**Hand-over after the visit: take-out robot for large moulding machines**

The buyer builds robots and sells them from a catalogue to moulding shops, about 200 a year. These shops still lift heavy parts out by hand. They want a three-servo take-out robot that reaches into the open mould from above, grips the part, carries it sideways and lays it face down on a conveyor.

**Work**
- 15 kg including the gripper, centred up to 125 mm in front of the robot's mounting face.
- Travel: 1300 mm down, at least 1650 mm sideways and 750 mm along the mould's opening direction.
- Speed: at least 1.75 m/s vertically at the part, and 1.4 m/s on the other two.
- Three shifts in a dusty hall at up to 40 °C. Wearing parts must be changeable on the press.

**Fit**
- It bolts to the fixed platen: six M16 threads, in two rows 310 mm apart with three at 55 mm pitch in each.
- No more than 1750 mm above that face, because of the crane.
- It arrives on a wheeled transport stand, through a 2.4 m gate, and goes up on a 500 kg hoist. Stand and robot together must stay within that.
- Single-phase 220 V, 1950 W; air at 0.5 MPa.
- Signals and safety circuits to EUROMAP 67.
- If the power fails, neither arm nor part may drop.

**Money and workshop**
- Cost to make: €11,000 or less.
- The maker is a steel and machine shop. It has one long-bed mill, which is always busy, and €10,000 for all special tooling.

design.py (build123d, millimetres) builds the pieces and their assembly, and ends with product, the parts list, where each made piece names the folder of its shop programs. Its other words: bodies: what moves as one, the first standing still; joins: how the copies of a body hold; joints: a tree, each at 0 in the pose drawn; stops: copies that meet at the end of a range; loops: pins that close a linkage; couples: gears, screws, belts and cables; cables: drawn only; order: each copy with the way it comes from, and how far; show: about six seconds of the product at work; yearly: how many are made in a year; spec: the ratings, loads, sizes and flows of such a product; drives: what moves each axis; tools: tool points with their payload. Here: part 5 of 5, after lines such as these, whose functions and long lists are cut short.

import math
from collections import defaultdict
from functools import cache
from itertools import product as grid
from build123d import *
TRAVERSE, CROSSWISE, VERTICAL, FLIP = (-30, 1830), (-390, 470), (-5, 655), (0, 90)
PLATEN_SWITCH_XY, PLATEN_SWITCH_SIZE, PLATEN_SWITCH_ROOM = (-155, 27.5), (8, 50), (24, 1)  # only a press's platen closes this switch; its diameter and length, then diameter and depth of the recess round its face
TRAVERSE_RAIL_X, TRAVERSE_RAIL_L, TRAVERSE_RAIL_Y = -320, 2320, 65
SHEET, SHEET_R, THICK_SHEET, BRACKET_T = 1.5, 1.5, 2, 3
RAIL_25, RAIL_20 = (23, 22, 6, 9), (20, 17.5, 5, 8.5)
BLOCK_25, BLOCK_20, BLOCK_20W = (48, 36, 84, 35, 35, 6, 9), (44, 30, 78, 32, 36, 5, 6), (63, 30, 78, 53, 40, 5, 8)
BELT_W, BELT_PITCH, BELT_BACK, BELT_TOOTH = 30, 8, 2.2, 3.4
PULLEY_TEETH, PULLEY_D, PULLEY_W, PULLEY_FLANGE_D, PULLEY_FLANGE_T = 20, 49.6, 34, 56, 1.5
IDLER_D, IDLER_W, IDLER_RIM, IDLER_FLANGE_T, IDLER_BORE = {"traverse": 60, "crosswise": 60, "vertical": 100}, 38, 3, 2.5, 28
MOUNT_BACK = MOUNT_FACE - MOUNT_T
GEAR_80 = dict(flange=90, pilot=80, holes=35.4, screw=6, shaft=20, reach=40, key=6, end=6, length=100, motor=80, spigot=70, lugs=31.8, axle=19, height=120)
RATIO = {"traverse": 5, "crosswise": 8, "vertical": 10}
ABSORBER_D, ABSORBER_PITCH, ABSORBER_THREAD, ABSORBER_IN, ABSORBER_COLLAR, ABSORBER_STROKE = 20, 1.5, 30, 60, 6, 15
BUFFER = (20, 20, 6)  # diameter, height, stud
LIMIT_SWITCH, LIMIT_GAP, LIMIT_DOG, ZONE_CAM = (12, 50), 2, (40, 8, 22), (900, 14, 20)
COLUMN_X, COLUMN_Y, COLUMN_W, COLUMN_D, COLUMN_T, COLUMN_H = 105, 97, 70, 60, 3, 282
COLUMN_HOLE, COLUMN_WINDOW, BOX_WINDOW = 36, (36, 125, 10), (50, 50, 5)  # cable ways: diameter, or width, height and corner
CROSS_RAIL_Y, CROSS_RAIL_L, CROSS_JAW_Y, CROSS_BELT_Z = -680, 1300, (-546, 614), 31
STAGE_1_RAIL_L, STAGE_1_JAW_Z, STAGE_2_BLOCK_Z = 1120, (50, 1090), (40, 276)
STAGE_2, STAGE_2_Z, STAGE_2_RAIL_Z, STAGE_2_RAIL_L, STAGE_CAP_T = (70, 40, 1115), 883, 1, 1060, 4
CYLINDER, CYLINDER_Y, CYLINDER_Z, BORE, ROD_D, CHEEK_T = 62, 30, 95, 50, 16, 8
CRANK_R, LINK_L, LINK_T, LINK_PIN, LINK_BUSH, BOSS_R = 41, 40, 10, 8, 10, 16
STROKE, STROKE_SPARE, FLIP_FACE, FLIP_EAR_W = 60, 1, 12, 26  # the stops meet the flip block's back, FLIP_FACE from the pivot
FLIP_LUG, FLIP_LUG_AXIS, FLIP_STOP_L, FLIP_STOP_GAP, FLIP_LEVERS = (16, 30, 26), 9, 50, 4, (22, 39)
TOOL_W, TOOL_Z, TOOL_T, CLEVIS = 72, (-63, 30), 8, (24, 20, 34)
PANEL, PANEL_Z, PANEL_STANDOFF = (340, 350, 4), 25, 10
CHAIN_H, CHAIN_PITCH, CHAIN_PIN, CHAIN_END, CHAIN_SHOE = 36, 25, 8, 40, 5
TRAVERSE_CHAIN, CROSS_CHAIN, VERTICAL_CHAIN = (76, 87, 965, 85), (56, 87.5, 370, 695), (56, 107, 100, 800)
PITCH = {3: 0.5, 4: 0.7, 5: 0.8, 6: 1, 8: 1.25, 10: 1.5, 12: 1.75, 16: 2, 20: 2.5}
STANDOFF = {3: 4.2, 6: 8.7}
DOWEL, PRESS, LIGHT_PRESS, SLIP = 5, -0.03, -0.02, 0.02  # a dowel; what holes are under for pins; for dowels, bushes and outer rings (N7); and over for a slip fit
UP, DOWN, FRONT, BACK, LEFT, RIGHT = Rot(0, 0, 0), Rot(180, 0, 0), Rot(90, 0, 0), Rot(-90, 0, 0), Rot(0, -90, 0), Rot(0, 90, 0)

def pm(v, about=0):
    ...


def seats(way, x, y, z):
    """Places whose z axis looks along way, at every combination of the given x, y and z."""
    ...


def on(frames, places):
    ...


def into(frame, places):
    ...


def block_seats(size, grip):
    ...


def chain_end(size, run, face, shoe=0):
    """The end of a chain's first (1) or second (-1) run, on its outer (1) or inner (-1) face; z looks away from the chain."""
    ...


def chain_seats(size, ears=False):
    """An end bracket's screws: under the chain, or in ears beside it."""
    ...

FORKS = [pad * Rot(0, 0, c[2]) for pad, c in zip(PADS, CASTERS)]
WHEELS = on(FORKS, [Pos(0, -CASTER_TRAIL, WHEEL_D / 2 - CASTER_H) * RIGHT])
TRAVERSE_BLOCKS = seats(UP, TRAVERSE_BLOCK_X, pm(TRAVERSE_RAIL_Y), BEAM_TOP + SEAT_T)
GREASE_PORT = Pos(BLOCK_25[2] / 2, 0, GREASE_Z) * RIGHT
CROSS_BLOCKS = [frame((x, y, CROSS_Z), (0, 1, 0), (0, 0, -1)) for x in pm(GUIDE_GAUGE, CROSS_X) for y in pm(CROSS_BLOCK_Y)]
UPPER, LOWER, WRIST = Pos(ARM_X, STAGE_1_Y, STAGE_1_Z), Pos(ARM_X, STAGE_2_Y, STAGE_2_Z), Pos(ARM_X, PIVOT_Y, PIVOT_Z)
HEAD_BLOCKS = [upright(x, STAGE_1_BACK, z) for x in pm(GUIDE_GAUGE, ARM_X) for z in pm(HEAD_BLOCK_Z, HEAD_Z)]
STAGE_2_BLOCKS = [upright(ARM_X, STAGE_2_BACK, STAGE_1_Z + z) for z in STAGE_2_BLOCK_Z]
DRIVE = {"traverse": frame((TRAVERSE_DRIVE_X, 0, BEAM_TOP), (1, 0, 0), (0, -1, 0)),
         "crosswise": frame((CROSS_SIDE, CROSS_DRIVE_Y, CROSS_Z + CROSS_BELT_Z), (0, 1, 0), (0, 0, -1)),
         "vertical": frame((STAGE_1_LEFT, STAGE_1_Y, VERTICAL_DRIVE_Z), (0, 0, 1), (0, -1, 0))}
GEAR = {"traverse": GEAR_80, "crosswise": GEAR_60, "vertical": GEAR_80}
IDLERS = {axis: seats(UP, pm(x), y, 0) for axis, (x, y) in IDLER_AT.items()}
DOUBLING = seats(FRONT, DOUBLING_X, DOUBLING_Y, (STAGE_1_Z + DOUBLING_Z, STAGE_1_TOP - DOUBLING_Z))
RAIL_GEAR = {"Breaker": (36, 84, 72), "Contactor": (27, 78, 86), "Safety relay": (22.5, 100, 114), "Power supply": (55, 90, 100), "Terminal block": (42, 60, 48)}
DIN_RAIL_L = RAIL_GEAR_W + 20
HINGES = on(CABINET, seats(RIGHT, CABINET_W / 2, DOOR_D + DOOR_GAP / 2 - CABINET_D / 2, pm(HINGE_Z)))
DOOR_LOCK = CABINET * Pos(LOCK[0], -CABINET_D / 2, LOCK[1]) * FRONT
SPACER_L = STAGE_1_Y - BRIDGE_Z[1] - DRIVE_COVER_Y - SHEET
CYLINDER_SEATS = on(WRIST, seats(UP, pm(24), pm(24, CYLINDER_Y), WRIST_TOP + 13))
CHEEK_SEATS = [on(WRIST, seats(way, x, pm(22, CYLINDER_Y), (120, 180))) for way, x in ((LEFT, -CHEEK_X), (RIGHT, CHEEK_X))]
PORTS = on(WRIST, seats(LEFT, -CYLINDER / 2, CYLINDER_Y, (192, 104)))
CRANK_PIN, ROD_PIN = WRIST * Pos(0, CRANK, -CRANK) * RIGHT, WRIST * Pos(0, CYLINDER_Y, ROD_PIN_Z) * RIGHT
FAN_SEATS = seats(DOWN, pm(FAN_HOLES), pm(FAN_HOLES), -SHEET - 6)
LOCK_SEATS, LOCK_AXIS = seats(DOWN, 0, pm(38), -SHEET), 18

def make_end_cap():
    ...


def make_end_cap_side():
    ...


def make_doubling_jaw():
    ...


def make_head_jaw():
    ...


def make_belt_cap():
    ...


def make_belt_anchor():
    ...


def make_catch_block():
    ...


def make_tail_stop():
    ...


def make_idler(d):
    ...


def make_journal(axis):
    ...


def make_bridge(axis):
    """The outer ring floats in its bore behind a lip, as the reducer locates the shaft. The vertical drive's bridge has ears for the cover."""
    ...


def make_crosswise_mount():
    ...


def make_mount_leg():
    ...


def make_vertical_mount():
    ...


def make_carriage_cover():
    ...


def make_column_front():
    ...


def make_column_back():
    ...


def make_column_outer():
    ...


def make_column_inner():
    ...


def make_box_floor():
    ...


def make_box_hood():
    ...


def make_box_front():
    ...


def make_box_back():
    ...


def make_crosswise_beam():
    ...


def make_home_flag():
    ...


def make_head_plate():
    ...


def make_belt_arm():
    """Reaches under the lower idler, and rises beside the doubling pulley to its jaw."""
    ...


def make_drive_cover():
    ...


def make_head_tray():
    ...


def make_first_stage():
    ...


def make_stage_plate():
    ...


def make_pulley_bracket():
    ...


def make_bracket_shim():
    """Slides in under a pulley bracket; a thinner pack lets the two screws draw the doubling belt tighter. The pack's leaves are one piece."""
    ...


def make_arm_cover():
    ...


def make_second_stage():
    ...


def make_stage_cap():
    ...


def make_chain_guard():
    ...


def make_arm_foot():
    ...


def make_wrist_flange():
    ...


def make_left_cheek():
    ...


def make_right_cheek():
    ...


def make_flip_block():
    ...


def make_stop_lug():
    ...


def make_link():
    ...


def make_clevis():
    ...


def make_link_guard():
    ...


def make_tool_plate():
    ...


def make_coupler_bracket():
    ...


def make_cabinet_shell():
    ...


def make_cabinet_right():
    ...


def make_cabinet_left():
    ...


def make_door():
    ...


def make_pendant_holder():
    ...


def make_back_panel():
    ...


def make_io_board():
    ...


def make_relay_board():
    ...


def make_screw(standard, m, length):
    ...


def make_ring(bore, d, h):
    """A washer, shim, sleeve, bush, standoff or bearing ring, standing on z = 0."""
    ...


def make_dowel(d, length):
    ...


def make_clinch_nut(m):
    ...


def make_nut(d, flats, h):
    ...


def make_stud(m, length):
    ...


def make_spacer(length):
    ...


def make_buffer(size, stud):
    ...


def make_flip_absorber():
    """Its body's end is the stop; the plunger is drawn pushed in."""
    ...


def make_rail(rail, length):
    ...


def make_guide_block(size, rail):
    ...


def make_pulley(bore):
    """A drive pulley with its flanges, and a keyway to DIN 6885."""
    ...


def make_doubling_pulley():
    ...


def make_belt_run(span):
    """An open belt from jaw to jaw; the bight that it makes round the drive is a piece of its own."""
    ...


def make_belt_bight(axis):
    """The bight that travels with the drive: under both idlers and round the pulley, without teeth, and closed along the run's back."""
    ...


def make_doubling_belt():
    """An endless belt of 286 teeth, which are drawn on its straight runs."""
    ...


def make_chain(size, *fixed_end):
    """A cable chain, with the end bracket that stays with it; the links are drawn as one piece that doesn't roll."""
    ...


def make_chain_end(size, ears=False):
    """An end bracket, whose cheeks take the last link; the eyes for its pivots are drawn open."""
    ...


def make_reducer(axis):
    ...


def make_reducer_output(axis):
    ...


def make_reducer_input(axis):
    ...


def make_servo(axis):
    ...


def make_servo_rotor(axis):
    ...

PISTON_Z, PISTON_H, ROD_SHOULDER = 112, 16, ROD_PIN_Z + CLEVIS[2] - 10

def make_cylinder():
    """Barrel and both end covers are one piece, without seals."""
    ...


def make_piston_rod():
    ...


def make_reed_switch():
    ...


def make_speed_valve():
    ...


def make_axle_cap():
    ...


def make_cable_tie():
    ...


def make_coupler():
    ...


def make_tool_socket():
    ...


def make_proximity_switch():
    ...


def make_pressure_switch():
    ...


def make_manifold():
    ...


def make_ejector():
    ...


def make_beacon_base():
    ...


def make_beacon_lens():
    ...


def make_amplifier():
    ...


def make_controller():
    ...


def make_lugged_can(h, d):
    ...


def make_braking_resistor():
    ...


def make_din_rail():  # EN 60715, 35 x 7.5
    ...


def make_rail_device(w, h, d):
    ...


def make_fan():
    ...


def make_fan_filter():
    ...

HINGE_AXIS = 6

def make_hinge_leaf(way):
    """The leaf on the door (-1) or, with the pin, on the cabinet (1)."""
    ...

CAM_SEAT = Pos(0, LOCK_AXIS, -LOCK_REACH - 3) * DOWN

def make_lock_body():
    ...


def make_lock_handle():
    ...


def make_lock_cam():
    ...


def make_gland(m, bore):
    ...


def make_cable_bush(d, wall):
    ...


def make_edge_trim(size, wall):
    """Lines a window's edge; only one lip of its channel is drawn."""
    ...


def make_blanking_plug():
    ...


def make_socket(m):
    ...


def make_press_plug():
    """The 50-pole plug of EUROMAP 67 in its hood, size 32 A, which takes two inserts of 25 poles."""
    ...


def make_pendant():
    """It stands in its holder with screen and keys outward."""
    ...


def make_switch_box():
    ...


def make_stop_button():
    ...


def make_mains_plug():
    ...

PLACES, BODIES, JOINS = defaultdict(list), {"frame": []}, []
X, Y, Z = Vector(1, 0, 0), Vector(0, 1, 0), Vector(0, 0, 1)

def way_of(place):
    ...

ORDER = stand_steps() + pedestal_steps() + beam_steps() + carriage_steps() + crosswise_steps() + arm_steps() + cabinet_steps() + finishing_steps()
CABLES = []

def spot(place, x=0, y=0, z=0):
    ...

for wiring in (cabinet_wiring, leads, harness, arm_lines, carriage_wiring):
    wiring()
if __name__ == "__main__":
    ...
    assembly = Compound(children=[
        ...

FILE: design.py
        PLACES["Column outer"][0] * make_column_outer(),  # Column outer-1
        PLACES["Column inner"][0] * make_column_inner(),  # Column inner-1
        PLACES["Column front"][0] * make_column_front(),  # Column front-1
        PLACES["Column back"][0] * make_column_back(),  # Column back-1
        PLACES["Box floor"][0] * make_box_floor(),  # Box floor-1
        *[at * make_clinch_nut(4) for at in PLACES["Clinch nut M4"]],  # Clinch nut M4
        *[at * make_ring(3, STANDOFF[3], 10) for at in PLACES["Standoff M3x10"]],  # Standoff M3x10
        *[at * make_cable_bush(COLUMN_HOLE, COLUMN_T) for at in PLACES["Column bush"]],  # Column bush
        PLACES["Column trim"][0] * make_edge_trim(COLUMN_WINDOW, COLUMN_T),  # Column trim-1
        PLACES["Floor trim"][0] * make_edge_trim(BOX_WINDOW, THICK_SHEET),  # Floor trim-1
        *[at * make_mount_leg() for at in PLACES["Mount leg"]],  # Mount leg
        PLACES["Crosswise mount"][0] * make_crosswise_mount(),  # Crosswise mount-1
        *[at * make_proximity_switch() for at in PLACES["Proximity switch"]],  # Proximity switch
        PLACES["Crosswise reducer"][0] * make_reducer("crosswise"),  # Crosswise reducer-1
        PLACES["Crosswise reducer output"][0] * make_reducer_output("crosswise"),  # Crosswise reducer output-1
        PLACES["Crosswise reducer input"][0] * make_reducer_input("crosswise"),  # Crosswise reducer input-1
        PLACES["Crosswise servo"][0] * make_servo("crosswise"),  # Crosswise servo-1
        PLACES["Crosswise servo rotor"][0] * make_servo_rotor("crosswise"),  # Crosswise servo rotor-1
        PLACES["Pulley 14"][0] * make_pulley(14),  # Pulley 14-1
        PLACES["Journal 14"][0] * make_journal("crosswise"),  # Journal 14-1
        PLACES["Crosswise bridge"][0] * make_bridge("crosswise"),  # Crosswise bridge-1
        PLACES["Crosswise beam"][0] * make_crosswise_beam(),  # Crosswise beam-1
        *[at * make_rail(RAIL_20, CROSS_RAIL_L) for at in PLACES["Crosswise rail"]],  # Crosswise rail
        *[at * make_dowel(DOWEL, 16) for at in PLACES["Dowel 5x16"]],  # Dowel 5x16
        PLACES["Buffer"][0] * make_buffer(BUFFER, 8),  # Buffer-1
        PLACES["Tail stop"][0] * make_tail_stop(),  # Tail stop-1
        PLACES["Home flag"][0] * make_home_flag(),  # Home flag-1
        PLACES["Crosswise belt"][0] * make_belt_run(CROSS_JAW_Y[1] - CROSS_JAW_Y[0]),  # Crosswise belt-1
        PLACES["Crosswise belt bight"][0] * make_belt_bight("crosswise"),  # Crosswise belt bight-1
        *[at * make_belt_cap() for at in PLACES["Belt cap"]],  # Belt cap
        PLACES["Head plate"][0] * make_head_plate(),  # Head plate-1
        PLACES["Vertical mount"][0] * make_vertical_mount(),  # Vertical mount-1
        PLACES["Vertical reducer"][0] * make_reducer("vertical"),  # Vertical reducer-1
        PLACES["Vertical reducer output"][0] * make_reducer_output("vertical"),  # Vertical reducer output-1
        PLACES["Vertical reducer input"][0] * make_reducer_input("vertical"),  # Vertical reducer input-1
        PLACES["Vertical servo"][0] * make_servo("vertical"),  # Vertical servo-1
        PLACES["Vertical servo rotor"][0] * make_servo_rotor("vertical"),  # Vertical servo rotor-1
        *[at * make_idler(IDLER_D["vertical"]) for at in PLACES["Idler 100"]],  # Idler 100
        PLACES["Vertical bridge"][0] * make_bridge("vertical"),  # Vertical bridge-1
        PLACES["Head tray"][0] * make_head_tray(),  # Head tray-1
        PLACES["First stage"][0] * make_first_stage(),  # First stage-1
        *[at * make_rail(RAIL_20, STAGE_1_RAIL_L) for at in PLACES["First stage rail"]],  # First stage rail
        *[at * make_guide_block(BLOCK_20W, RAIL_20) for at in PLACES["Flange block"]],  # Flange block
        *[at * make_stage_plate() for at in PLACES["Stage plate"]],  # Stage plate
        *[at * make_bracket_shim() for at in PLACES["Bracket shim"]],  # Bracket shim
        *[at * make_pulley_bracket() for at in PLACES["Pulley bracket"]],  # Pulley bracket
        PLACES["Vertical belt"][0] * make_belt_run(STAGE_1_JAW_Z[1] - STAGE_1_JAW_Z[0]),  # Vertical belt-1
        PLACES["Vertical belt bight"][0] * make_belt_bight("vertical"),  # Vertical belt bight-1
        PLACES["Second stage"][0] * make_second_stage(),  # Second stage-1
        PLACES["Second stage rail"][0] * make_rail(RAIL_20, STAGE_2_RAIL_L),  # Second stage rail-1
        PLACES["Catch block"][0] * make_catch_block(),  # Catch block-1
        PLACES["Belt anchor"][0] * make_belt_anchor(),  # Belt anchor-1
        PLACES["Stage cap"][0] * make_stage_cap(),  # Stage cap-1
        PLACES["Cable bush"][0] * make_cable_bush(7, STAGE_CAP_T),  # Cable bush-1
        PLACES["Arm foot"][0] * make_arm_foot(),  # Arm foot-1
        PLACES["Wrist cylinder"][0] * make_cylinder(),  # Wrist cylinder-1
        PLACES["Piston rod"][0] * make_piston_rod(),  # Piston rod-1
        *[at * make_reed_switch() for at in PLACES["Reed switch"]],  # Reed switch
        PLACES["Wrist flange"][0] * make_wrist_flange(),  # Wrist flange-1
        PLACES["Clevis"][0] * make_clevis(),  # Clevis-1
        PLACES["Link"][0] * make_link(),  # Link-1
        *[at * make_ring(LINK_PIN + 0.04, LINK_BUSH, LINK_T) for at in PLACES["Link bush"]],  # Link bush
        PLACES["Flip block"][0] * make_flip_block(),  # Flip block-1
        PLACES["Wrist axle"][0] * make_dowel(12, 80),  # Wrist axle-1
        PLACES["Crank pin"][0] * make_dowel(LINK_PIN, CLEVIS[0]),  # Crank pin-1
        PLACES["Rod pin"][0] * make_dowel(LINK_PIN, CLEVIS[0]),  # Rod pin-1
        *[at * make_ring(12.1, 16, 1) for at in PLACES["Axle shim"]],  # Axle shim
        *[at * make_axle_cap() for at in PLACES["Axle cap"]],  # Axle cap
        *[at * make_cable_tie() for at in PLACES["Cable tie"]],  # Cable tie
        PLACES["Left cheek"][0] * make_left_cheek(),  # Left cheek-1
        *[at * make_ring(16.4, 24, 6) for at in PLACES["Bearing 6901 outer ring"]],  # Bearing 6901 outer ring
        *[at * make_ring(12, 15.8, 6) for at in PLACES["Bearing 6901 inner ring"]],  # Bearing 6901 inner ring
        PLACES["Right cheek"][0] * make_right_cheek(),  # Right cheek-1
        *[at * make_stop_lug() for at in PLACES["Stop lug"]],  # Stop lug
        *[at * make_flip_absorber() for at in PLACES["Flip absorber"]],  # Flip absorber
        *[at * make_nut(10, 13, 4) for at in PLACES["Absorber nut"]],  # Absorber nut
        *[at * make_speed_valve() for at in PLACES["Speed valve"]],  # Speed valve
        PLACES["Link guard"][0] * make_link_guard(),  # Link guard-1
        PLACES["Tool plate"][0] * make_tool_plate(),  # Tool plate-1
        PLACES["Coupler bracket"][0] * make_coupler_bracket(),  # Coupler bracket-1
        *[at * make_coupler() for at in PLACES["Coupler"]],  # Coupler
        *[at * make_tool_socket() for at in PLACES["Tool socket"]],  # Tool socket
        *[at * make_nut(10, 13, 4) for at in PLACES["Coupler nut"]],  # Coupler nut
        *[at * make_doubling_pulley() for at in PLACES["Doubling pulley"]],  # Doubling pulley
        PLACES["Doubling belt"][0] * make_doubling_belt(),  # Doubling belt-1
        PLACES["Doubling jaw"][0] * make_doubling_jaw(),  # Doubling jaw-1
        PLACES["Head jaw"][0] * make_head_jaw(),  # Head jaw-1
        PLACES["Belt arm"][0] * make_belt_arm(),  # Belt arm-1
        PLACES["Chain guard"][0] * make_chain_guard(),  # Chain guard-1
        PLACES["Cabinet shell"][0] * make_cabinet_shell(),  # Cabinet shell-1
        PLACES["Cabinet right"][0] * make_cabinet_right(),  # Cabinet right-1
        PLACES["Cabinet left"][0] * make_cabinet_left(),  # Cabinet left-1
        PLACES["Pendant holder"][0] * make_pendant_holder(),  # Pendant holder-1
        *[at * make_ring(6, STANDOFF[6], PANEL_STANDOFF) for at in PLACES["Standoff M6x10"]],  # Standoff M6x10
        *[at * make_stud(6, 20) for at in PLACES["Earth stud"]],  # Earth stud
        *[at * make_ring(6.4, 11, 0.7) for at in PLACES["Earth washer"]],  # Earth washer
        *[at * make_nut(6, 10, 5.2) for at in PLACES["Earth nut"]],  # Earth nut
        PLACES["Blanking plug"][0] * make_blanking_plug(),  # Blanking plug-1
        *[at * make_nut(20, 26, 6) for at in PLACES["Gland nut M20"]],  # Gland nut M20
        PLACES["Mains gland"][0] * make_gland(20, 10),  # Mains gland-1
        PLACES["Press socket"][0] * make_socket(25),  # Press socket-1
        PLACES["Gland nut M25"][0] * make_nut(25, 32, 6),  # Gland nut M25-1
        PLACES["Pendant socket"][0] * make_socket(20),  # Pendant socket-1
        PLACES["Harness gland"][0] * make_gland(40, 28),  # Harness gland-1
        PLACES["Gland nut M40"][0] * make_nut(40, 48, 6),  # Gland nut M40-1
        *[at * make_fan() for at in PLACES["Fan"]],  # Fan
        *[at * make_fan_filter() for at in PLACES["Fan filter"]],  # Fan filter
        PLACES["Back panel"][0] * make_back_panel(),  # Back panel-1
        PLACES["DIN rail"][0] * make_din_rail(),  # DIN rail-1
        *[at * make_rail_device(10, 48, 36) for at in PLACES["End clamp"]],  # End clamp
        PLACES["Terminal block"][0] * make_rail_device(*RAIL_GEAR["Terminal block"]),  # Terminal block-1
        PLACES["Power supply"][0] * make_rail_device(*RAIL_GEAR["Power supply"]),  # Power supply-1
        *[at * make_rail_device(*RAIL_GEAR["Safety relay"]) for at in PLACES["Safety relay"]],  # Safety relay
        *[at * make_rail_device(*RAIL_GEAR["Contactor"]) for at in PLACES["Contactor"]],  # Contactor
        PLACES["Breaker"][0] * make_rail_device(*RAIL_GEAR["Breaker"]),  # Breaker-1
        PLACES["Servo drive 750 W"][0] * make_amplifier(),  # Servo drive 750 W-1
        PLACES["Servo drive 1 kW"][0] * make_amplifier(),  # Servo drive 1 kW-1
        PLACES["Servo drive 400 W"][0] * make_amplifier(),  # Servo drive 400 W-1
        PLACES["Controller"][0] * make_controller(),  # Controller-1
        PLACES["Mains filter"][0] * make_lugged_can(40, 40),  # Mains filter-1
        PLACES["Braking resistor"][0] * make_braking_resistor(),  # Braking resistor-1
        PLACES["Relay board"][0] * make_relay_board(),  # Relay board-1
        PLACES["Door"][0] * make_door(),  # Door-1
        PLACES["Lock body"][0] * make_lock_body(),  # Lock body-1
        PLACES["Lock handle"][0] * make_lock_handle(),  # Lock handle-1
        PLACES["Lock cam"][0] * make_lock_cam(),  # Lock cam-1
        *[at * make_hinge_leaf(1) for at in PLACES["Hinge leaf"]],  # Hinge leaf
        *[at * make_hinge_leaf(-1) for at in PLACES["Hinge door leaf"]],  # Hinge door leaf
        PLACES["Valve manifold"][0] * make_manifold(),  # Valve manifold-1
        *[at * make_ejector() for at in PLACES["Ejector"]],  # Ejector
        PLACES["IO board"][0] * make_io_board(),  # IO board-1
        PLACES["Traverse chain"][0] * make_chain(TRAVERSE_CHAIN, -1, 1),  # Traverse chain-1
        PLACES["Traverse chain end"][0] * make_chain_end(TRAVERSE_CHAIN),  # Traverse chain end-1
        PLACES["Crosswise chain"][0] * make_chain(CROSS_CHAIN, 1, -1),  # Crosswise chain-1
        PLACES["Crosswise chain end"][0] * make_chain_end(CROSS_CHAIN, True),  # Crosswise chain end-1
        PLACES["Vertical chain"][0] * make_chain(VERTICAL_CHAIN),  # Vertical chain-1
        *[at * make_chain_end(VERTICAL_CHAIN) for at in PLACES["Vertical chain end"]],  # Vertical chain end
        PLACES["End cap"][0] * make_end_cap(),  # End cap-1
        *[at * make_end_cap_side() for at in PLACES["End cap side"]],  # End cap side
        PLACES["Box hood"][0] * make_box_hood(),  # Box hood-1
        PLACES["Box front"][0] * make_box_front(),  # Box front-1
        PLACES["Box back"][0] * make_box_back(),  # Box back-1
        PLACES["Beacon base"][0] * make_beacon_base(),  # Beacon base-1
        PLACES["Beacon lens"][0] * make_beacon_lens(),  # Beacon lens-1
        PLACES["Carriage cover"][0] * make_carriage_cover(),  # Carriage cover-1
        *[at * make_pressure_switch() for at in PLACES["Pressure switch"]],  # Pressure switch
        *[at * make_spacer(SPACER_L) for at in PLACES["Cover spacer"]],  # Cover spacer
        PLACES["Drive cover"][0] * make_drive_cover(),  # Drive cover-1
        PLACES["Arm cover"][0] * make_arm_cover(),  # Arm cover-1
        PLACES["Switch box"][0] * make_switch_box(),  # Switch box-1
        PLACES["Stop button"][0] * make_stop_button(),  # Stop button-1
        PLACES["Mains plug"][0] * make_mains_plug(),  # Mains plug-1
        PLACES["Press plug"][0] * make_press_plug(),  # Press plug-1
        PLACES["Teach pendant"][0] * make_pendant(),  # Teach pendant-1
        *[at * make_screw("ISO7380", 3, 6) for at in PLACES["Button screw M3x6"]],  # Button screw M3x6
        *[at * make_screw("ISO7380", 3, 8) for at in PLACES["Button screw M3x8"]],  # Button screw M3x8
        *[at * make_screw("ISO7380", 4, 6) for at in PLACES["Button screw M4x6"]],  # Button screw M4x6
        *[at * make_screw("ISO7380", 4, 8) for at in PLACES["Button screw M4x8"]],  # Button screw M4x8
        *[at * make_screw("ISO7380", 4, 10) for at in PLACES["Button screw M4x10"]],  # Button screw M4x10
        *[at * make_screw("ISO7380", 4, 16) for at in PLACES["Button screw M4x16"]],  # Button screw M4x16
        *[at * make_screw("ISO7380", 5, 8) for at in PLACES["Button screw M5x8"]],  # Button screw M5x8
        *[at * make_screw("ISO7380", 5, 12) for at in PLACES["Button screw M5x12"]],  # Button screw M5x12
        *[at * make_screw("ISO7380", 6, 10) for at in PLACES["Button screw M6x10"]],  # Button screw M6x10
        *[at * make_screw("ISO4762", 3, 20) for at in PLACES["Cap screw M3x20"]],  # Cap screw M3x20
        *[at * make_screw("ISO4762", 4, 8) for at in PLACES["Cap screw M4x8"]],  # Cap screw M4x8
        *[at * make_screw("ISO4762", 4, 12) for at in PLACES["Cap screw M4x12"]],  # Cap screw M4x12
        *[at * make_screw("ISO4762", 4, 16) for at in PLACES["Cap screw M4x16"]],  # Cap screw M4x16
        *[at * make_screw("ISO4762", 4, 30) for at in PLACES["Cap screw M4x30"]],  # Cap screw M4x30
        *[at * make_screw("ISO4762", 5, 12) for at in PLACES["Cap screw M5x12"]],  # Cap screw M5x12
        *[at * make_screw("ISO4762", 5, 16) for at in PLACES["Cap screw M5x16"]],  # Cap screw M5x16
        *[at * make_screw("ISO4762", 5, 20) for at in PLACES["Cap screw M5x20"]],  # Cap screw M5x20
        *[at * make_screw("ISO4762", 5, 30) for at in PLACES["Cap screw M5x30"]],  # Cap screw M5x30
        *[at * make_screw("ISO4762", 5, 45) for at in PLACES["Cap screw M5x45"]],  # Cap screw M5x45
        *[at * make_screw("ISO4762", 6, 16) for at in PLACES["Cap screw M6x16"]],  # Cap screw M6x16
        *[at * make_screw("ISO4762", 6, 20) for at in PLACES["Cap screw M6x20"]],  # Cap screw M6x20
        *[at * make_screw("ISO4762", 6, 25) for at in PLACES["Cap screw M6x25"]],  # Cap screw M6x25
        *[at * make_screw("ISO4762", 6, 30) for at in PLACES["Cap screw M6x30"]],  # Cap screw M6x30
        *[at * make_screw("ISO4762", 6, 110) for at in PLACES["Cap screw M6x110"]],  # Cap screw M6x110
        *[at * make_screw("ISO4762", 8, 12) for at in PLACES["Cap screw M8x12"]],  # Cap screw M8x12
        *[at * make_screw("ISO4762", 8, 16) for at in PLACES["Cap screw M8x16"]],  # Cap screw M8x16
        *[at * make_screw("ISO4762", 8, 25) for at in PLACES["Cap screw M8x25"]],  # Cap screw M8x25
        *[at * make_screw("ISO4762", 8, 30) for at in PLACES["Cap screw M8x30"]],  # Cap screw M8x30
        *[at * make_screw("ISO4762", 8, 45) for at in PLACES["Cap screw M8x45"]],  # Cap screw M8x45
        *[at * make_screw("ISO4762", 8, 50) for at in PLACES["Cap screw M8x50"]],  # Cap screw M8x50
        *[at * make_screw("ISO4762", 12, 35) for at in PLACES["Cap screw M12x35"]],  # Cap screw M12x35
        *[at * make_screw("ISO4762", 16, 70) for at in PLACES["Cap screw M16x70"]],  # Cap screw M16x70
        *[at * make_screw("ISO10642", 5, 20) for at in PLACES["Countersunk screw M5x20"]],  # Countersunk screw M5x20
        *[at * make_screw("ISO10642", 5, 30) for at in PLACES["Countersunk screw M5x30"]],  # Countersunk screw M5x30
        *[at * make_screw("ISO10642", 5, 50) for at in PLACES["Countersunk screw M5x50"]],  # Countersunk screw M5x50
        *[at * make_screw("ISO10642", 6, 12) for at in PLACES["Countersunk screw M6x12"]],  # Countersunk screw M6x12
        *[at * make_screw("ISO10642", 6, 16) for at in PLACES["Countersunk screw M6x16"]],  # Countersunk screw M6x16
        *[at * make_screw("ISO10642", 6, 45) for at in PLACES["Countersunk screw M6x45"]],  # Countersunk screw M6x45
        *[at * make_screw("ISO10642", 8, 60) for at in PLACES["Countersunk screw M8x60"]],  # Countersunk screw M8x60
        *[at * make_screw("ISO10642", 8, 70) for at in PLACES["Countersunk screw M8x70"]],  # Countersunk screw M8x70
        *[at * make_screw("ISO4017", 8, 12) for at in PLACES["Hex bolt M8x12"]],  # Hex bolt M8x12
    ])


def made(folder, material, finish, **more):
    return {"folder": folder, "material": material, "finish": finish, **more}


def bought(name, finish, material, grams=None, threads=None, **more):
    return {"bought": name, "finish": finish, "material": material, **({"grams": grams} if grams else {}), **({"threads": threads} if threads else {}), **more}


def thread(places, d, depth, grip=0, male=False, pitch=None):
    """Threads that start grip under each place."""
    return [{"male": male, "d": d, "pitch": pitch or PITCH[d], "from": [round(v, 3) for v in spot(p, 0, 0, -grip)], "to": [round(v, 3) for v in spot(p, 0, 0, -grip - depth)]} for p in places]


def chain_pieces(axis, size, grams, *fixed_end, ears=False):
    name, title = f"cable chain 25 x {size[0] - 8} R{size[1]:.0f} with end brackets, brass inserts and strain-relief combs", f"{axis.capitalize()} chain"
    return {title: bought(name, "black plastic", "PA6-GF30", grams, fixed_end and thread(on(chain_end(size, *fixed_end), chain_seats(size)), 4, CHAIN_SHOE)),
            f"{title} end": bought(name, "black plastic", "PA6-GF30", 35, not ears and thread(chain_seats(size), 4, CHAIN_SHOE - 0.2))}


def caster_pieces(kind, name):
    return {f"{kind} plate": bought(name, "zinc steel", "steel", 480), f"{kind} fork": bought(name, "zinc steel", "steel", 760), f"{kind} wheel": bought(name, "#d9d4c0 plastic", "PA6", 520)}


def servo_pieces(axis):
    g, title = GEAR[axis], axis.capitalize()
    servo = {"traverse": "AC servo motor 220 V 750 W 2.39 N m with 17-bit absolute encoder", "crosswise": "AC servo motor 220 V 400 W 1.27 N m, medium inertia 0.6 kg cm2, with 17-bit absolute encoder",
             "vertical": "AC servo motor 220 V 1 kW 3.18 N m with 24 V brake of 3.8 N m and 17-bit absolute encoder"}[axis]
    big = g is GEAR_80
    reducer = f"helical planetary reducer, size {g['flange']}, {RATIO[axis]}:1, for {2400 if big else 1200} N radial"
    flanges = thread(seats(UP, pm(g["holes"]), pm(g["holes"]), 0), g["screw"], 13) + thread(seats(DOWN, pm(g["lugs"]), pm(g["lugs"]), -g["length"]), 5, 14)
    return {f"{title} servo": bought(servo, "black paint", "aluminium", {"traverse": 2300, "crosswise": 1100, "vertical": 3400}[axis]),
            f"{title} servo rotor": bought(servo, "steel", "steel", 600 if big else 300),
            f"{title} reducer": bought(reducer, "#8f9295 paint", "aluminium", 1700 if big else 750, flanges),
            f"{title} reducer input": bought(reducer, "steel", "steel", 400 if big else 150),
            f"{title} reducer output": bought(reducer, "steel", "steel", 800 if big else 300, thread([Pos(0, 0, g["reach"])], g["end"], 18))}


def hinge(name, carrier, place, **more):
    return {"name": name, "type": "hinge", "on": carrier, "moves": name, "at": list(place.position), "axis": list(way_of(place)), **more}


def slide(name, carrier, body, place, way, span):
    return {"name": name, "type": "slide", "on": carrier, "moves": body, "at": list(place.position), "axis": list(way), "range": list(span)}


def drive_joints(axis, carrier):
    shaft = DRIVE[axis] * Pos(0, GEAR[axis]["height"], MOUNT_BACK)
    return [hinge(f"{axis} pulley", carrier, shaft), hinge(f"{axis} rotor", carrier, shaft * Pos(0, 0, -GEAR[axis]["length"] - 20)),
            *(hinge(f"{axis} idler {k + 1}", carrier, place) for k, place in enumerate(on(DRIVE[axis], IDLERS[axis])))]


def drive_couples(axis):
    """One toothed belt runs under both idlers and round the pulley, whose teeth carry the load; its jack screws tension it and so press it on the idlers."""
    title, (pulley,), (first,), (second,) = axis.capitalize(), *([n for n in BODIES[f"{axis} {w}"] if n.startswith(("Pulley", "Idler"))] for w in ("pulley", "idler 1", "idler 2"))
    return [*({"follows": f"{axis} idler {k + 1}", "drive": axis, "between": [idler, f"{title} belt-1"], "friction": True} for k, idler in enumerate((first, second))),
            {"follows": f"{axis} pulley", "drive": f"{axis} idler 1", "between": [pulley, first], "belt": f"{title} belt bight-1", "crossed": True},
            {"follows": f"{axis} rotor", "drive": f"{axis} pulley", "ratio": RATIO[axis], "between": [f"{title} reducer input-1", f"{title} reducer output-1"], "unit": True}]


def servo_drive(axis, torque, rpm=3000, limit=3, **more):
    """Force and top speed at the belt. The motors give their rated torque up to 3000 rpm and their rated power from there to 5000; limit is the drive's overload setting."""
    turn = PULLEY_TEETH * BELT_PITCH
    force = round(torque * RATIO[axis] * 0.95 * 2000 * math.pi / turn)
    return {"joint": axis, "by": [f"{axis.capitalize()} servo-1", f"{axis.capitalize()} servo rotor-1"], "rated": force, "peak": round(limit * force), "speed": rpm / 60 * turn / RATIO[axis], **more}


WHITE, BLACK, ANODISED, DARK = "#c3ced4 paint", "black paint", "aluminium", "#3c4850 paint"
S235, DC01, AL6061, AL6063, C45 = "mild steel S235", "steel DC01", "aluminium 6061-T6", "aluminium 6063-T6", "steel C45"
MADE = [(S235, BLACK, "Spine, Long outrigger, Short outrigger, Caster pad, Post web, Post flange, Post saddle, Post top"),
        (S235, WHITE, "Pedestal foot, Pedestal rib, Pedestal side, Pedestal rear, Pedestal brace, Pedestal top, Traverse beam, Rail seat, End plate, Chain bracket, "
                      "Column foot, Column outer, Column inner, Column front, Column back, Cabinet right"),
        (DC01, WHITE, "End cap, End cap side, Chain tray, Carriage cover, Box floor, Box hood, Box front, Box back, Drive cover, Head tray, Arm cover, Chain guard, "
                      "Cabinet shell, Cabinet left, Door, Pendant holder"),
        (DC01, "zinc steel", "Home flag, Link guard, Coupler bracket, Bracket shim"),
        (S235, "zinc steel", "Belt cap, Belt anchor, Stage cap, Link, Back panel"),
        (S235, "nickel", "Tool plate"),
        (S235, "blackened steel", "Buffer cap, Stop post, Tension block, Stop block, Traverse stop, Limit dog, Zone cam, Stop lug"),
        (C45, "blackened steel", "Journal 20, Journal 14, Idler pin, Bridge pin, Clevis"),
        (AL6061, "black anodised aluminium", "Carriage plate, Belt jaw, Doubling jaw, Head jaw, Absorber bar, Traverse bar, Catch block, Tail stop"),
        (AL6061, ANODISED, "Traverse mount, Crosswise mount, Vertical mount, Mount leg, Traverse bridge, Crosswise bridge, Vertical bridge, Idler, Idler 100, "
                           "Head plate, Belt arm, Stage plate, Pulley bracket, Arm foot, Wrist flange"),
        (AL6061, DARK, "Left cheek, Right cheek, Flip block"),
        (AL6063, WHITE, "Crosswise beam"),
        (AL6063, ANODISED, "First stage, Second stage"),
        ("FR4", "green", "IO board, Relay board")]
SCREW_STANDARDS = {"Cap screw": "ISO4762", "Button screw": "ISO7380", "Countersunk screw": "ISO10642", "Hex bolt": "ISO4017"}
BELT, CYLINDER_NAME, LOCK_NAME = "timing belt HTD 8M-30", f"air cylinder {BORE} x {STROKE} with two reed switches", "cabinet cam lock with flat handle"

product = {
    "name": "S3A take-out robot, 15 kg",
    "yearly": 200,
    "pieces": {
        **{name: made(name.lower().replace(" ", "_"), material, finish) for material, finish, names in MADE for name in names.split(", ")},
        "Switch dog": made("tension_block", S235, "blackened steel"),
        "Fixed jaw": made("fixed_jaw", AL6061, "black anodised aluminium"),
        **{name: {"bought": f"{standard} {name.split()[-1]}", **({"finish": "blackened steel"} if kind == "Cap screw" else {})} for name in PLACES for kind, standard in SCREW_STANDARDS.items() if name.startswith(kind)},
        **{f"Bearing {size} {ring} ring": {"bought": f"BEARING {size}"} for size in (6002, 6004, 6901) for ring in ("inner", "outer")},
        "Clinch nut M4": {"bought": "CLINCH M4"},
        "Standoff M3x10": {"bought": "STANDOFF M3x10"},
        "Standoff M6x10": {"bought": "STANDOFF M6x10"},
        "Earth stud": {"bought": "STUD M6x20"},
        "Earth washer": bought("toothed lock washer DIN 6797 M6", "zinc steel", "spring steel"),
        "Cable bush": bought("push-in cable bush 7 mm", "black plastic", "PA6"),
        "Column bush": bought("push-in cable bush 36 mm", "black plastic", "PA6"),
        **{name: bought("clip-on edge trim", "black plastic", "PVC") for name in ("Column trim", "Floor trim")},
        "Earth nut": {"bought": "ISO4032 M6"},
        "Dowel 5x16": {"bought": "ISO2338 5x16"},
        "Wrist axle": {"bought": "ISO2338 12x80"},
        "Crank pin": {"bought": "ISO2338 8x24"},
        "Rod pin": {"bought": "ISO2338 8x24"},
        "Link bush": bought("plain bush 8 x 10 x 10", "bronze", "bronze"),
        "Axle shim": bought("shim ring 12 x 16 x 1", "steel", "steel"),
        "Idler spacer": bought("spacer ring 15 x 20 x 2", "steel", "steel"),
        "Bearing spacer": bought("spacer sleeve 15 x 20 x 20", "steel", "steel"),
        **{f"Pulley {bore}": bought(f"timing pulley HTD 20-8M-30 to ISO 13050, flanged, bore {bore} H7 with keyway", "blackened steel", "steel") for bore in (20, 14)},
        "Doubling pulley": bought("timing pulley HTD 20-8M-30 to ISO 13050, flanged, with seats for two 6002 bearings", ANODISED, "aluminium"),
        "Bolt sleeve": bought("spacer sleeve 17 x 22 x 35", "blackened steel", "steel"),
        "Cover spacer": bought(f"hexagon spacer M4 x {SPACER_L:g}", "zinc steel", "steel", threads=thread([Pos()], 4, 8, male=True) + thread([Pos(0, 0, SPACER_L)], 4, SPACER_L - 1)),
        "Buffer": bought("polyurethane buffer 20 x 20 with M6 stud", "black rubber", "TPU", 12, thread([Pos()], 6, 8, male=True)),
        "Safety absorber": bought(f"hydraulic safety shock absorber M20x1.5, stroke {ABSORBER_STROKE}, 200 J", "blackened steel", "steel", 130,
                                  thread([Pos()], ABSORBER_D, ABSORBER_THREAD, male=True, pitch=ABSORBER_PITCH)),
        "Flip absorber": bought("hydraulic shock absorber M10x1 with integral stop, stroke 5, 8 J", "nickel", "steel", 22, thread([Pos(0, 0, FLIP_STOP_L - 6)], 10, FLIP_STOP_L - 6.5, male=True, pitch=1)),
        "Absorber nut": bought("lock nut M10 x 1", "nickel", "steel", threads=thread([Pos(0, 0, 4)], 10, 4, pitch=1)),
        "Traverse rail": bought(f"linear guide rail HGR25 x {TRAVERSE_RAIL_L}", "steel", "hardened steel", 7450),
        "Crosswise rail": bought(f"linear guide rail HGR20 x {CROSS_RAIL_L}", "steel", "hardened steel", 2870),
        "First stage rail": bought(f"linear guide rail HGR20 x {STAGE_1_RAIL_L}", "steel", "hardened steel", 2480),
        "Second stage rail": bought(f"linear guide rail HGR20 x {STAGE_2_RAIL_L}", "steel", "hardened steel", 2340),
        "Traverse block": bought("linear guide ball block HGL25CA", "#55585b paint", "hardened steel", 450, thread(block_seats(BLOCK_25, 0), *BLOCK_25[5:]) + thread([GREASE_PORT], 6, 7, pitch=0.75)),
        "Grease fitting": bought("grease fitting M6x0.75 with nipple and branch for 4 mm tube", "brass", "brass", 10, thread([Pos()], 6, 5, male=True, pitch=0.75)),
        "Axle cap": bought("push-in cover cap 19", "nickel", "brass"),
        "Cable tie": bought("cable tie 3.6 x 140", "black plastic", "PA6"),
        "Guide block": bought("linear guide ball block HGH20CA", "#55585b paint", "hardened steel", 300, thread(block_seats(BLOCK_20, 0), *BLOCK_20[5:])),
        "Flange block": bought("linear guide ball block HGW20CC", "#55585b paint", "hardened steel", 400),
        **{f"{axis.capitalize()} belt{part}": bought(f"{BELT}, {cord}, open, {axis}", "black rubber", "TPU")
           for axis, cord in zip(DRIVE, 2 * ["high-flex steel cord for back idlers of 60, 1950 N"] + ["steel cord for back idlers of 100, 3000 N"]) for part in ("", " bight")},
        "Doubling belt": bought(f"{BELT}, steel cord, 2288 endless", "black rubber", "TPU"),
        **chain_pieces("traverse", TRAVERSE_CHAIN, 1500, -1, 1),
        **chain_pieces("crosswise", CROSS_CHAIN, 1200, 1, -1, ears=True),
        **chain_pieces("vertical", VERTICAL_CHAIN, 1100),
        **{name: piece for axis in DRIVE for name, piece in servo_pieces(axis).items()},

        "Wrist cylinder": bought(CYLINDER_NAME, DARK, "aluminium", 700, thread(into(WRIST, CYLINDER_SEATS), 6, 14, 13) + thread(into(WRIST, CHEEK_SEATS[0] + CHEEK_SEATS[1]), 6, 9, CHEEK_T)
                                 + thread(into(WRIST, PORTS), 9.7, 8, pitch=0.907)),
        "Piston rod": bought(CYLINDER_NAME, "chrome", "steel", 220, thread([Pos(0, 0, ROD_SHOULDER)], 10, 12, male=True)),
        "Reed switch": bought(CYLINDER_NAME, "black plastic", "PA6", 4),
        "Speed valve": bought("one-way flow control valve G1/8 for 6 mm tube", "nickel", "brass", 25, thread([Pos()], 9.7, 6, male=True, pitch=0.907)),
        "Coupler": bought("bulkhead quick coupler M10x1 for 6 mm line", "nickel", "brass", 25, thread([Pos()], 10, 8, male=True, pitch=1)),
        "Tool socket": bought("three-pole sensor socket 24 V with M10x1 bulkhead thread", "nickel", "brass", 15, thread([Pos()], 10, 8, male=True, pitch=1)),
        "Coupler nut": bought("bulkhead lock nut M10 x 1", "nickel", "brass", threads=thread([Pos(0, 0, 4)], 10, 4, pitch=1)),
        "Proximity switch": bought("inductive proximity switch SN04-N 24 V, end sensing, 5 mm", "#e8501e plastic", "ABS", 30),
        "Traverse switch": bought("inductive proximity switch PS-05N 24 V, top sensing, 5 mm", "#e8501e plastic", "ABS", 30),
        "Limit switch": bought("inductive proximity switch M12x1 24 V, 4 mm, normally closed", "nickel", "brass", 25, thread([Pos()], 12, LIMIT_SWITCH[1] - 4, 4, male=True, pitch=1)),
        "Platen switch": bought("inductive proximity switch M8x1 24 V, flush, 2 mm, normally open", "nickel", "brass", 15, thread([Pos(0, 0, PLATEN_SWITCH_SIZE[1])], 8, PLATEN_SWITCH_SIZE[1] - 1, 1, male=True, pitch=1)),
        "Platen switch nut": bought("lock nut M8 x 1", "nickel", "brass", threads=thread([Pos(0, 0, 4)], 8, 4, pitch=1)),
        "Limit switch nut": bought("lock nut M12 x 1", "nickel", "brass", threads=thread([Pos(0, 0, 4)], 12, 4, pitch=1)),
        "Pressure switch": bought("digital vacuum switch 24 V", "#d8d8d2 plastic", "ABS", 60, thread(seats(DOWN, pm(10), 0, 0), 3, 8)),
        "Valve manifold": bought("manifold with one 5/3 closed-centre and four 5/2 valves, each with two coils 24 V 2 W", "#b9bcc0 paint", "aluminium", 850),
        "Ejector": bought("vacuum ejector 60 Nl/min with filter and vacuum check valve", "black plastic", "PA6", 90),
        "Filter regulator": bought("air filter regulator G1/4 with gauge, pressure switch 24 V and check valve", "#b9bcc0 paint", "aluminium", 600),
        "Beacon base": bought("LED beacon 24 V 2 W", "black plastic", "ABS", 60, thread(seats(DOWN, pm(20), 0, 0), 4, 9)),
        "Beacon lens": bought("LED beacon 24 V 2 W", "#c4170f plastic", "PC", 50),
        **caster_pieces("Caster", "swivel caster 125"),
        **caster_pieces("Brake caster", "swivel caster 125 with brake"),
        "Servo drive 1 kW": bought("servo drive 220 V 1 kW with DC link terminals, braking chopper and brake output", "#33373b plastic", "ABS V0", 1400),
        "Servo drive 750 W": bought("servo drive 220 V 750 W with DC link terminals", "#33373b plastic", "ABS V0", 1300),
        "Servo drive 400 W": bought("servo drive 220 V 400 W with DC link terminals", "#33373b plastic", "ABS V0", 1000),
        "Controller": bought("three-axis robot controller 24 V 15 W", "#8d949a paint", "steel", 950),
        "Breaker": bought("two-pole circuit breaker C16 230 V", "white plastic", "PA6 V0", 230),
        "Contactor": bought("four-pole contactor 20 A with mirror contact and 24 V coil", "grey plastic", "PA6 V0", 260),
        "Safety relay": bought("two-channel safety relay 24 V with three contacts", "yellow plastic", "PA6 V0", 200),
        "Power supply": bought("power supply 220 V to 24 V 96 W", "aluminium", "aluminium", 420),
        "Terminal block": bought("terminal block for DIN rail, eight ways", "grey plastic", "PA6 V0", 90),
        "End clamp": bought("end clip for DIN rail", "grey plastic", "PA6 V0", 12),
        "DIN rail": bought(f"DIN rail 35 x 7.5 x {DIN_RAIL_L}", "zinc steel", "steel"),
        "Mains filter": bought("mains filter 250 V 16 A", "zinc steel", "steel", 300),
        "Braking resistor": bought("braking resistor 40 ohm 200 W", "aluminium", "aluminium", 450),
        "Fan": bought("fan 120 x 25, 24 V 3 W", "black plastic", "PBT-GF30 V0", 150, thread(FAN_SEATS, 4, 12, SHEET + 6)),
        "Fan filter": bought("fan guard 120 with filter mat", "black plastic", "ABS V0", 45),
        "Hinge leaf": bought("cabinet hinge 54 x 41", "black paint", "zinc", 45),
        "Hinge door leaf": bought("cabinet hinge 54 x 41", "black paint", "zinc", 35),
        "Lock body": bought(LOCK_NAME, "black paint", "zinc", 130, thread(LOCK_SEATS, 4, 5, SHEET)),
        "Lock handle": bought(LOCK_NAME, "black paint", "zinc", 45, thread([CAM_SEAT], 4, 8.8, 0.2)),
        "Lock cam": bought(LOCK_NAME, "zinc steel", "steel", 30),
        "Blanking plug": bought("blanking plug M20", "black plastic", "PA6", 5, thread([Pos()], 20, 10, male=True, pitch=1.5)),
        "Mains gland": bought("cable gland M20", "white plastic", "PA6", 12, thread([Pos()], 20, 10, male=True, pitch=1.5)),
        "Harness gland": bought("cable gland M40", "black plastic", "PA6", 45, thread([Pos()], 40, 10, male=True, pitch=1.5)),
        "Press socket": bought("32-pole round connector M25 for the EUROMAP 67 lead", "nickel", "brass", 100, thread([Pos()], 25, 10, male=True, pitch=1.5)),
        "Press plug": bought("50-pole EUROMAP 67 plug in its hood", "#8d949a paint", "aluminium", 380),
        "Pendant socket": bought("19-pole round connector M20 for the pendant's lead", "nickel", "brass", 80, thread([Pos()], 20, 10, male=True, pitch=1.5)),
        "Teach pendant": bought("teach pendant 24 V 6 W with two-channel stop button and enabling switch", "#33373b plastic", "ABS V0", 1100),
        **{f"Gland nut M{m}": bought(f"gland lock nut M{m} x 1.5", "grey plastic", "PA6", threads=thread([Pos(0, 0, 6)], m, 6, pitch=1.5)) for m in (20, 25, 40)},
        "Switch box": bought("switch box 220 V 16 A with two-channel stop button", "#d5d7d8 plastic", "ABS V0", 380),
        "Stop button": bought("switch box 220 V 16 A with two-channel stop button", "#c4170f plastic", "ABS V0", 10),
        "Mains plug": bought("mains plug 250 V 16 A", "#c9c9c2 plastic", "PVC", 60),
    },
    "bodies": BODIES,
    "joins": JOINS,
    "joints": [
        slide("traverse", "frame", "carriage", TRAVERSE_BLOCKS[0], X, TRAVERSE),
        slide("crosswise", "carriage", "cross", CROSS_BLOCKS[0], -Y, CROSSWISE),
        # The whole stroke is run on a press; on the stand the wrist meets the floor after 280 of it
        slide("vertical", "cross", "first stage", HEAD_BLOCKS[0], -Z, VERTICAL),
        slide("telescope", "first stage", "second stage", STAGE_2_BLOCKS[0], -Z, VERTICAL),
        hinge("flip", "second stage", WRIST * RIGHT, range=list(FLIP)),
        slide("piston", "second stage", "piston", WRIST * Pos(0, CYLINDER_Y, PISTON_Z), Z, (-STROKE_SPARE, STROKE - STROKE_SPARE)),
        hinge("link", "flip", CRANK_PIN),
        *drive_joints("traverse", "carriage"), *drive_joints("crosswise", "carriage"), *drive_joints("vertical", "cross"),
        *(hinge(f"doubling pulley {k + 1}", "first stage", place) for k, place in enumerate(DOUBLING)),
        hinge("lock", "door", DOOR_LOCK * Pos(0, LOCK_AXIS, 0), range=[0, 90], holds_by=["Lock body-1", "Lock handle-1"]),
        hinge("door", "frame", Pos(spot(HINGES[0], 0, 0, HINGE_AXIS)), range=[0, 100], after={"lock": 90}, holds_by="hand"),
        *(hinge(f"swivel {k + 1}", "frame", fork) for k, fork in enumerate(FORKS)),
        *(hinge(f"wheel {k + 1}", f"swivel {k + 1}", wheel) for k, wheel in enumerate(WHEELS)),
    ],
    # Each range ends where an absorber is touched; the guides and all clearances allow for its stroke beyond that
    "stops": [{"joint": joint, "at": at, "between": pair} for joint, span, pairs in (
        ("traverse", TRAVERSE, (["Safety absorber-3", "Traverse stop-1"], ["Safety absorber-4", "Traverse stop-2"])),
        ("crosswise", CROSSWISE, (["Safety absorber-1", "Stop block-1"], ["Safety absorber-2", "Tail stop-1"])),
        ("vertical", VERTICAL, (["Safety absorber-5", "Stop block-5"], ["Safety absorber-6", "Stop block-2"])),
        ("flip", FLIP, (["Flip block-1", "Flip absorber-1"], ["Flip block-1", "Flip absorber-2"]))) for at, pair in zip(span, pairs)],
    "loops": [{"between": ["link", "piston"], "at": list(ROD_PIN.position), "axis": list(X)}],
    "couples": [
        *drive_couples("traverse"), *drive_couples("crosswise"), *drive_couples("vertical"),
        {"follows": "telescope", "drive": "vertical", "ratio": 1, "between": ["Doubling jaw-1", "Head jaw-1"], "belt": "Doubling belt-1"},
        {"follows": "doubling pulley 1", "drive": "vertical", "ratio": -360 / (PULLEY_TEETH * BELT_PITCH), "between": ["Doubling pulley-1", "Head jaw-1"], "belt": "Doubling belt-1"},
        {"follows": "doubling pulley 2", "drive": "doubling pulley 1", "between": ["Doubling pulley-2", "Doubling pulley-1"], "belt": "Doubling belt-1"},
    ],
    "drives": [
        servo_drive("traverse", 2.39), servo_drive("crosswise", 1.27, 4800),
        # 735 N stand on the vertical belt: 62% of the rated force, under the 950 N that remain at top speed, and less than half of the brake's 1490 N
        servo_drive("vertical", 3.18, 3750, limit=2.25, brake=True),
        # At 0.5 MPa on the rod side of the piston: rated at both ends of the swing, peak in its middle
        {"joint": "flip", "by": ["Wrist cylinder-1", "Piston rod-1"], "rated": 25, "peak": 35, "speed": 180},
    ],
    "tools": [{"on": "Tool plate-1", "at": list(spot(WRIST, 0, -BOSS_R - THICK_SHEET - TOOL_T, sum(TOOL_Z) / 2)), "payload_kg": 15}],
    "cables": CABLES,
    "order": ORDER,
    "show": [
        {"move": {"vertical": 230}, "seconds": 0.7},
        {"move": {"crosswise": 260}, "seconds": 0.5},
        {"move": {"crosswise": -180}, "seconds": 0.7},
        {"move": {"vertical": 0}, "seconds": 0.6},
        {"move": {"traverse": 950, "flip": 90}, "seconds": 1.2},
        {"move": {"vertical": 200, "crosswise": 0}, "seconds": 0.7},
        {"move": {"vertical": 0}, "seconds": 0.6},
        {"move": {"traverse": 0, "flip": 0}, "seconds": 1.2},
    ],
    "spec": {"grams": 390000, "volts": 220, "watts": 1950},
}
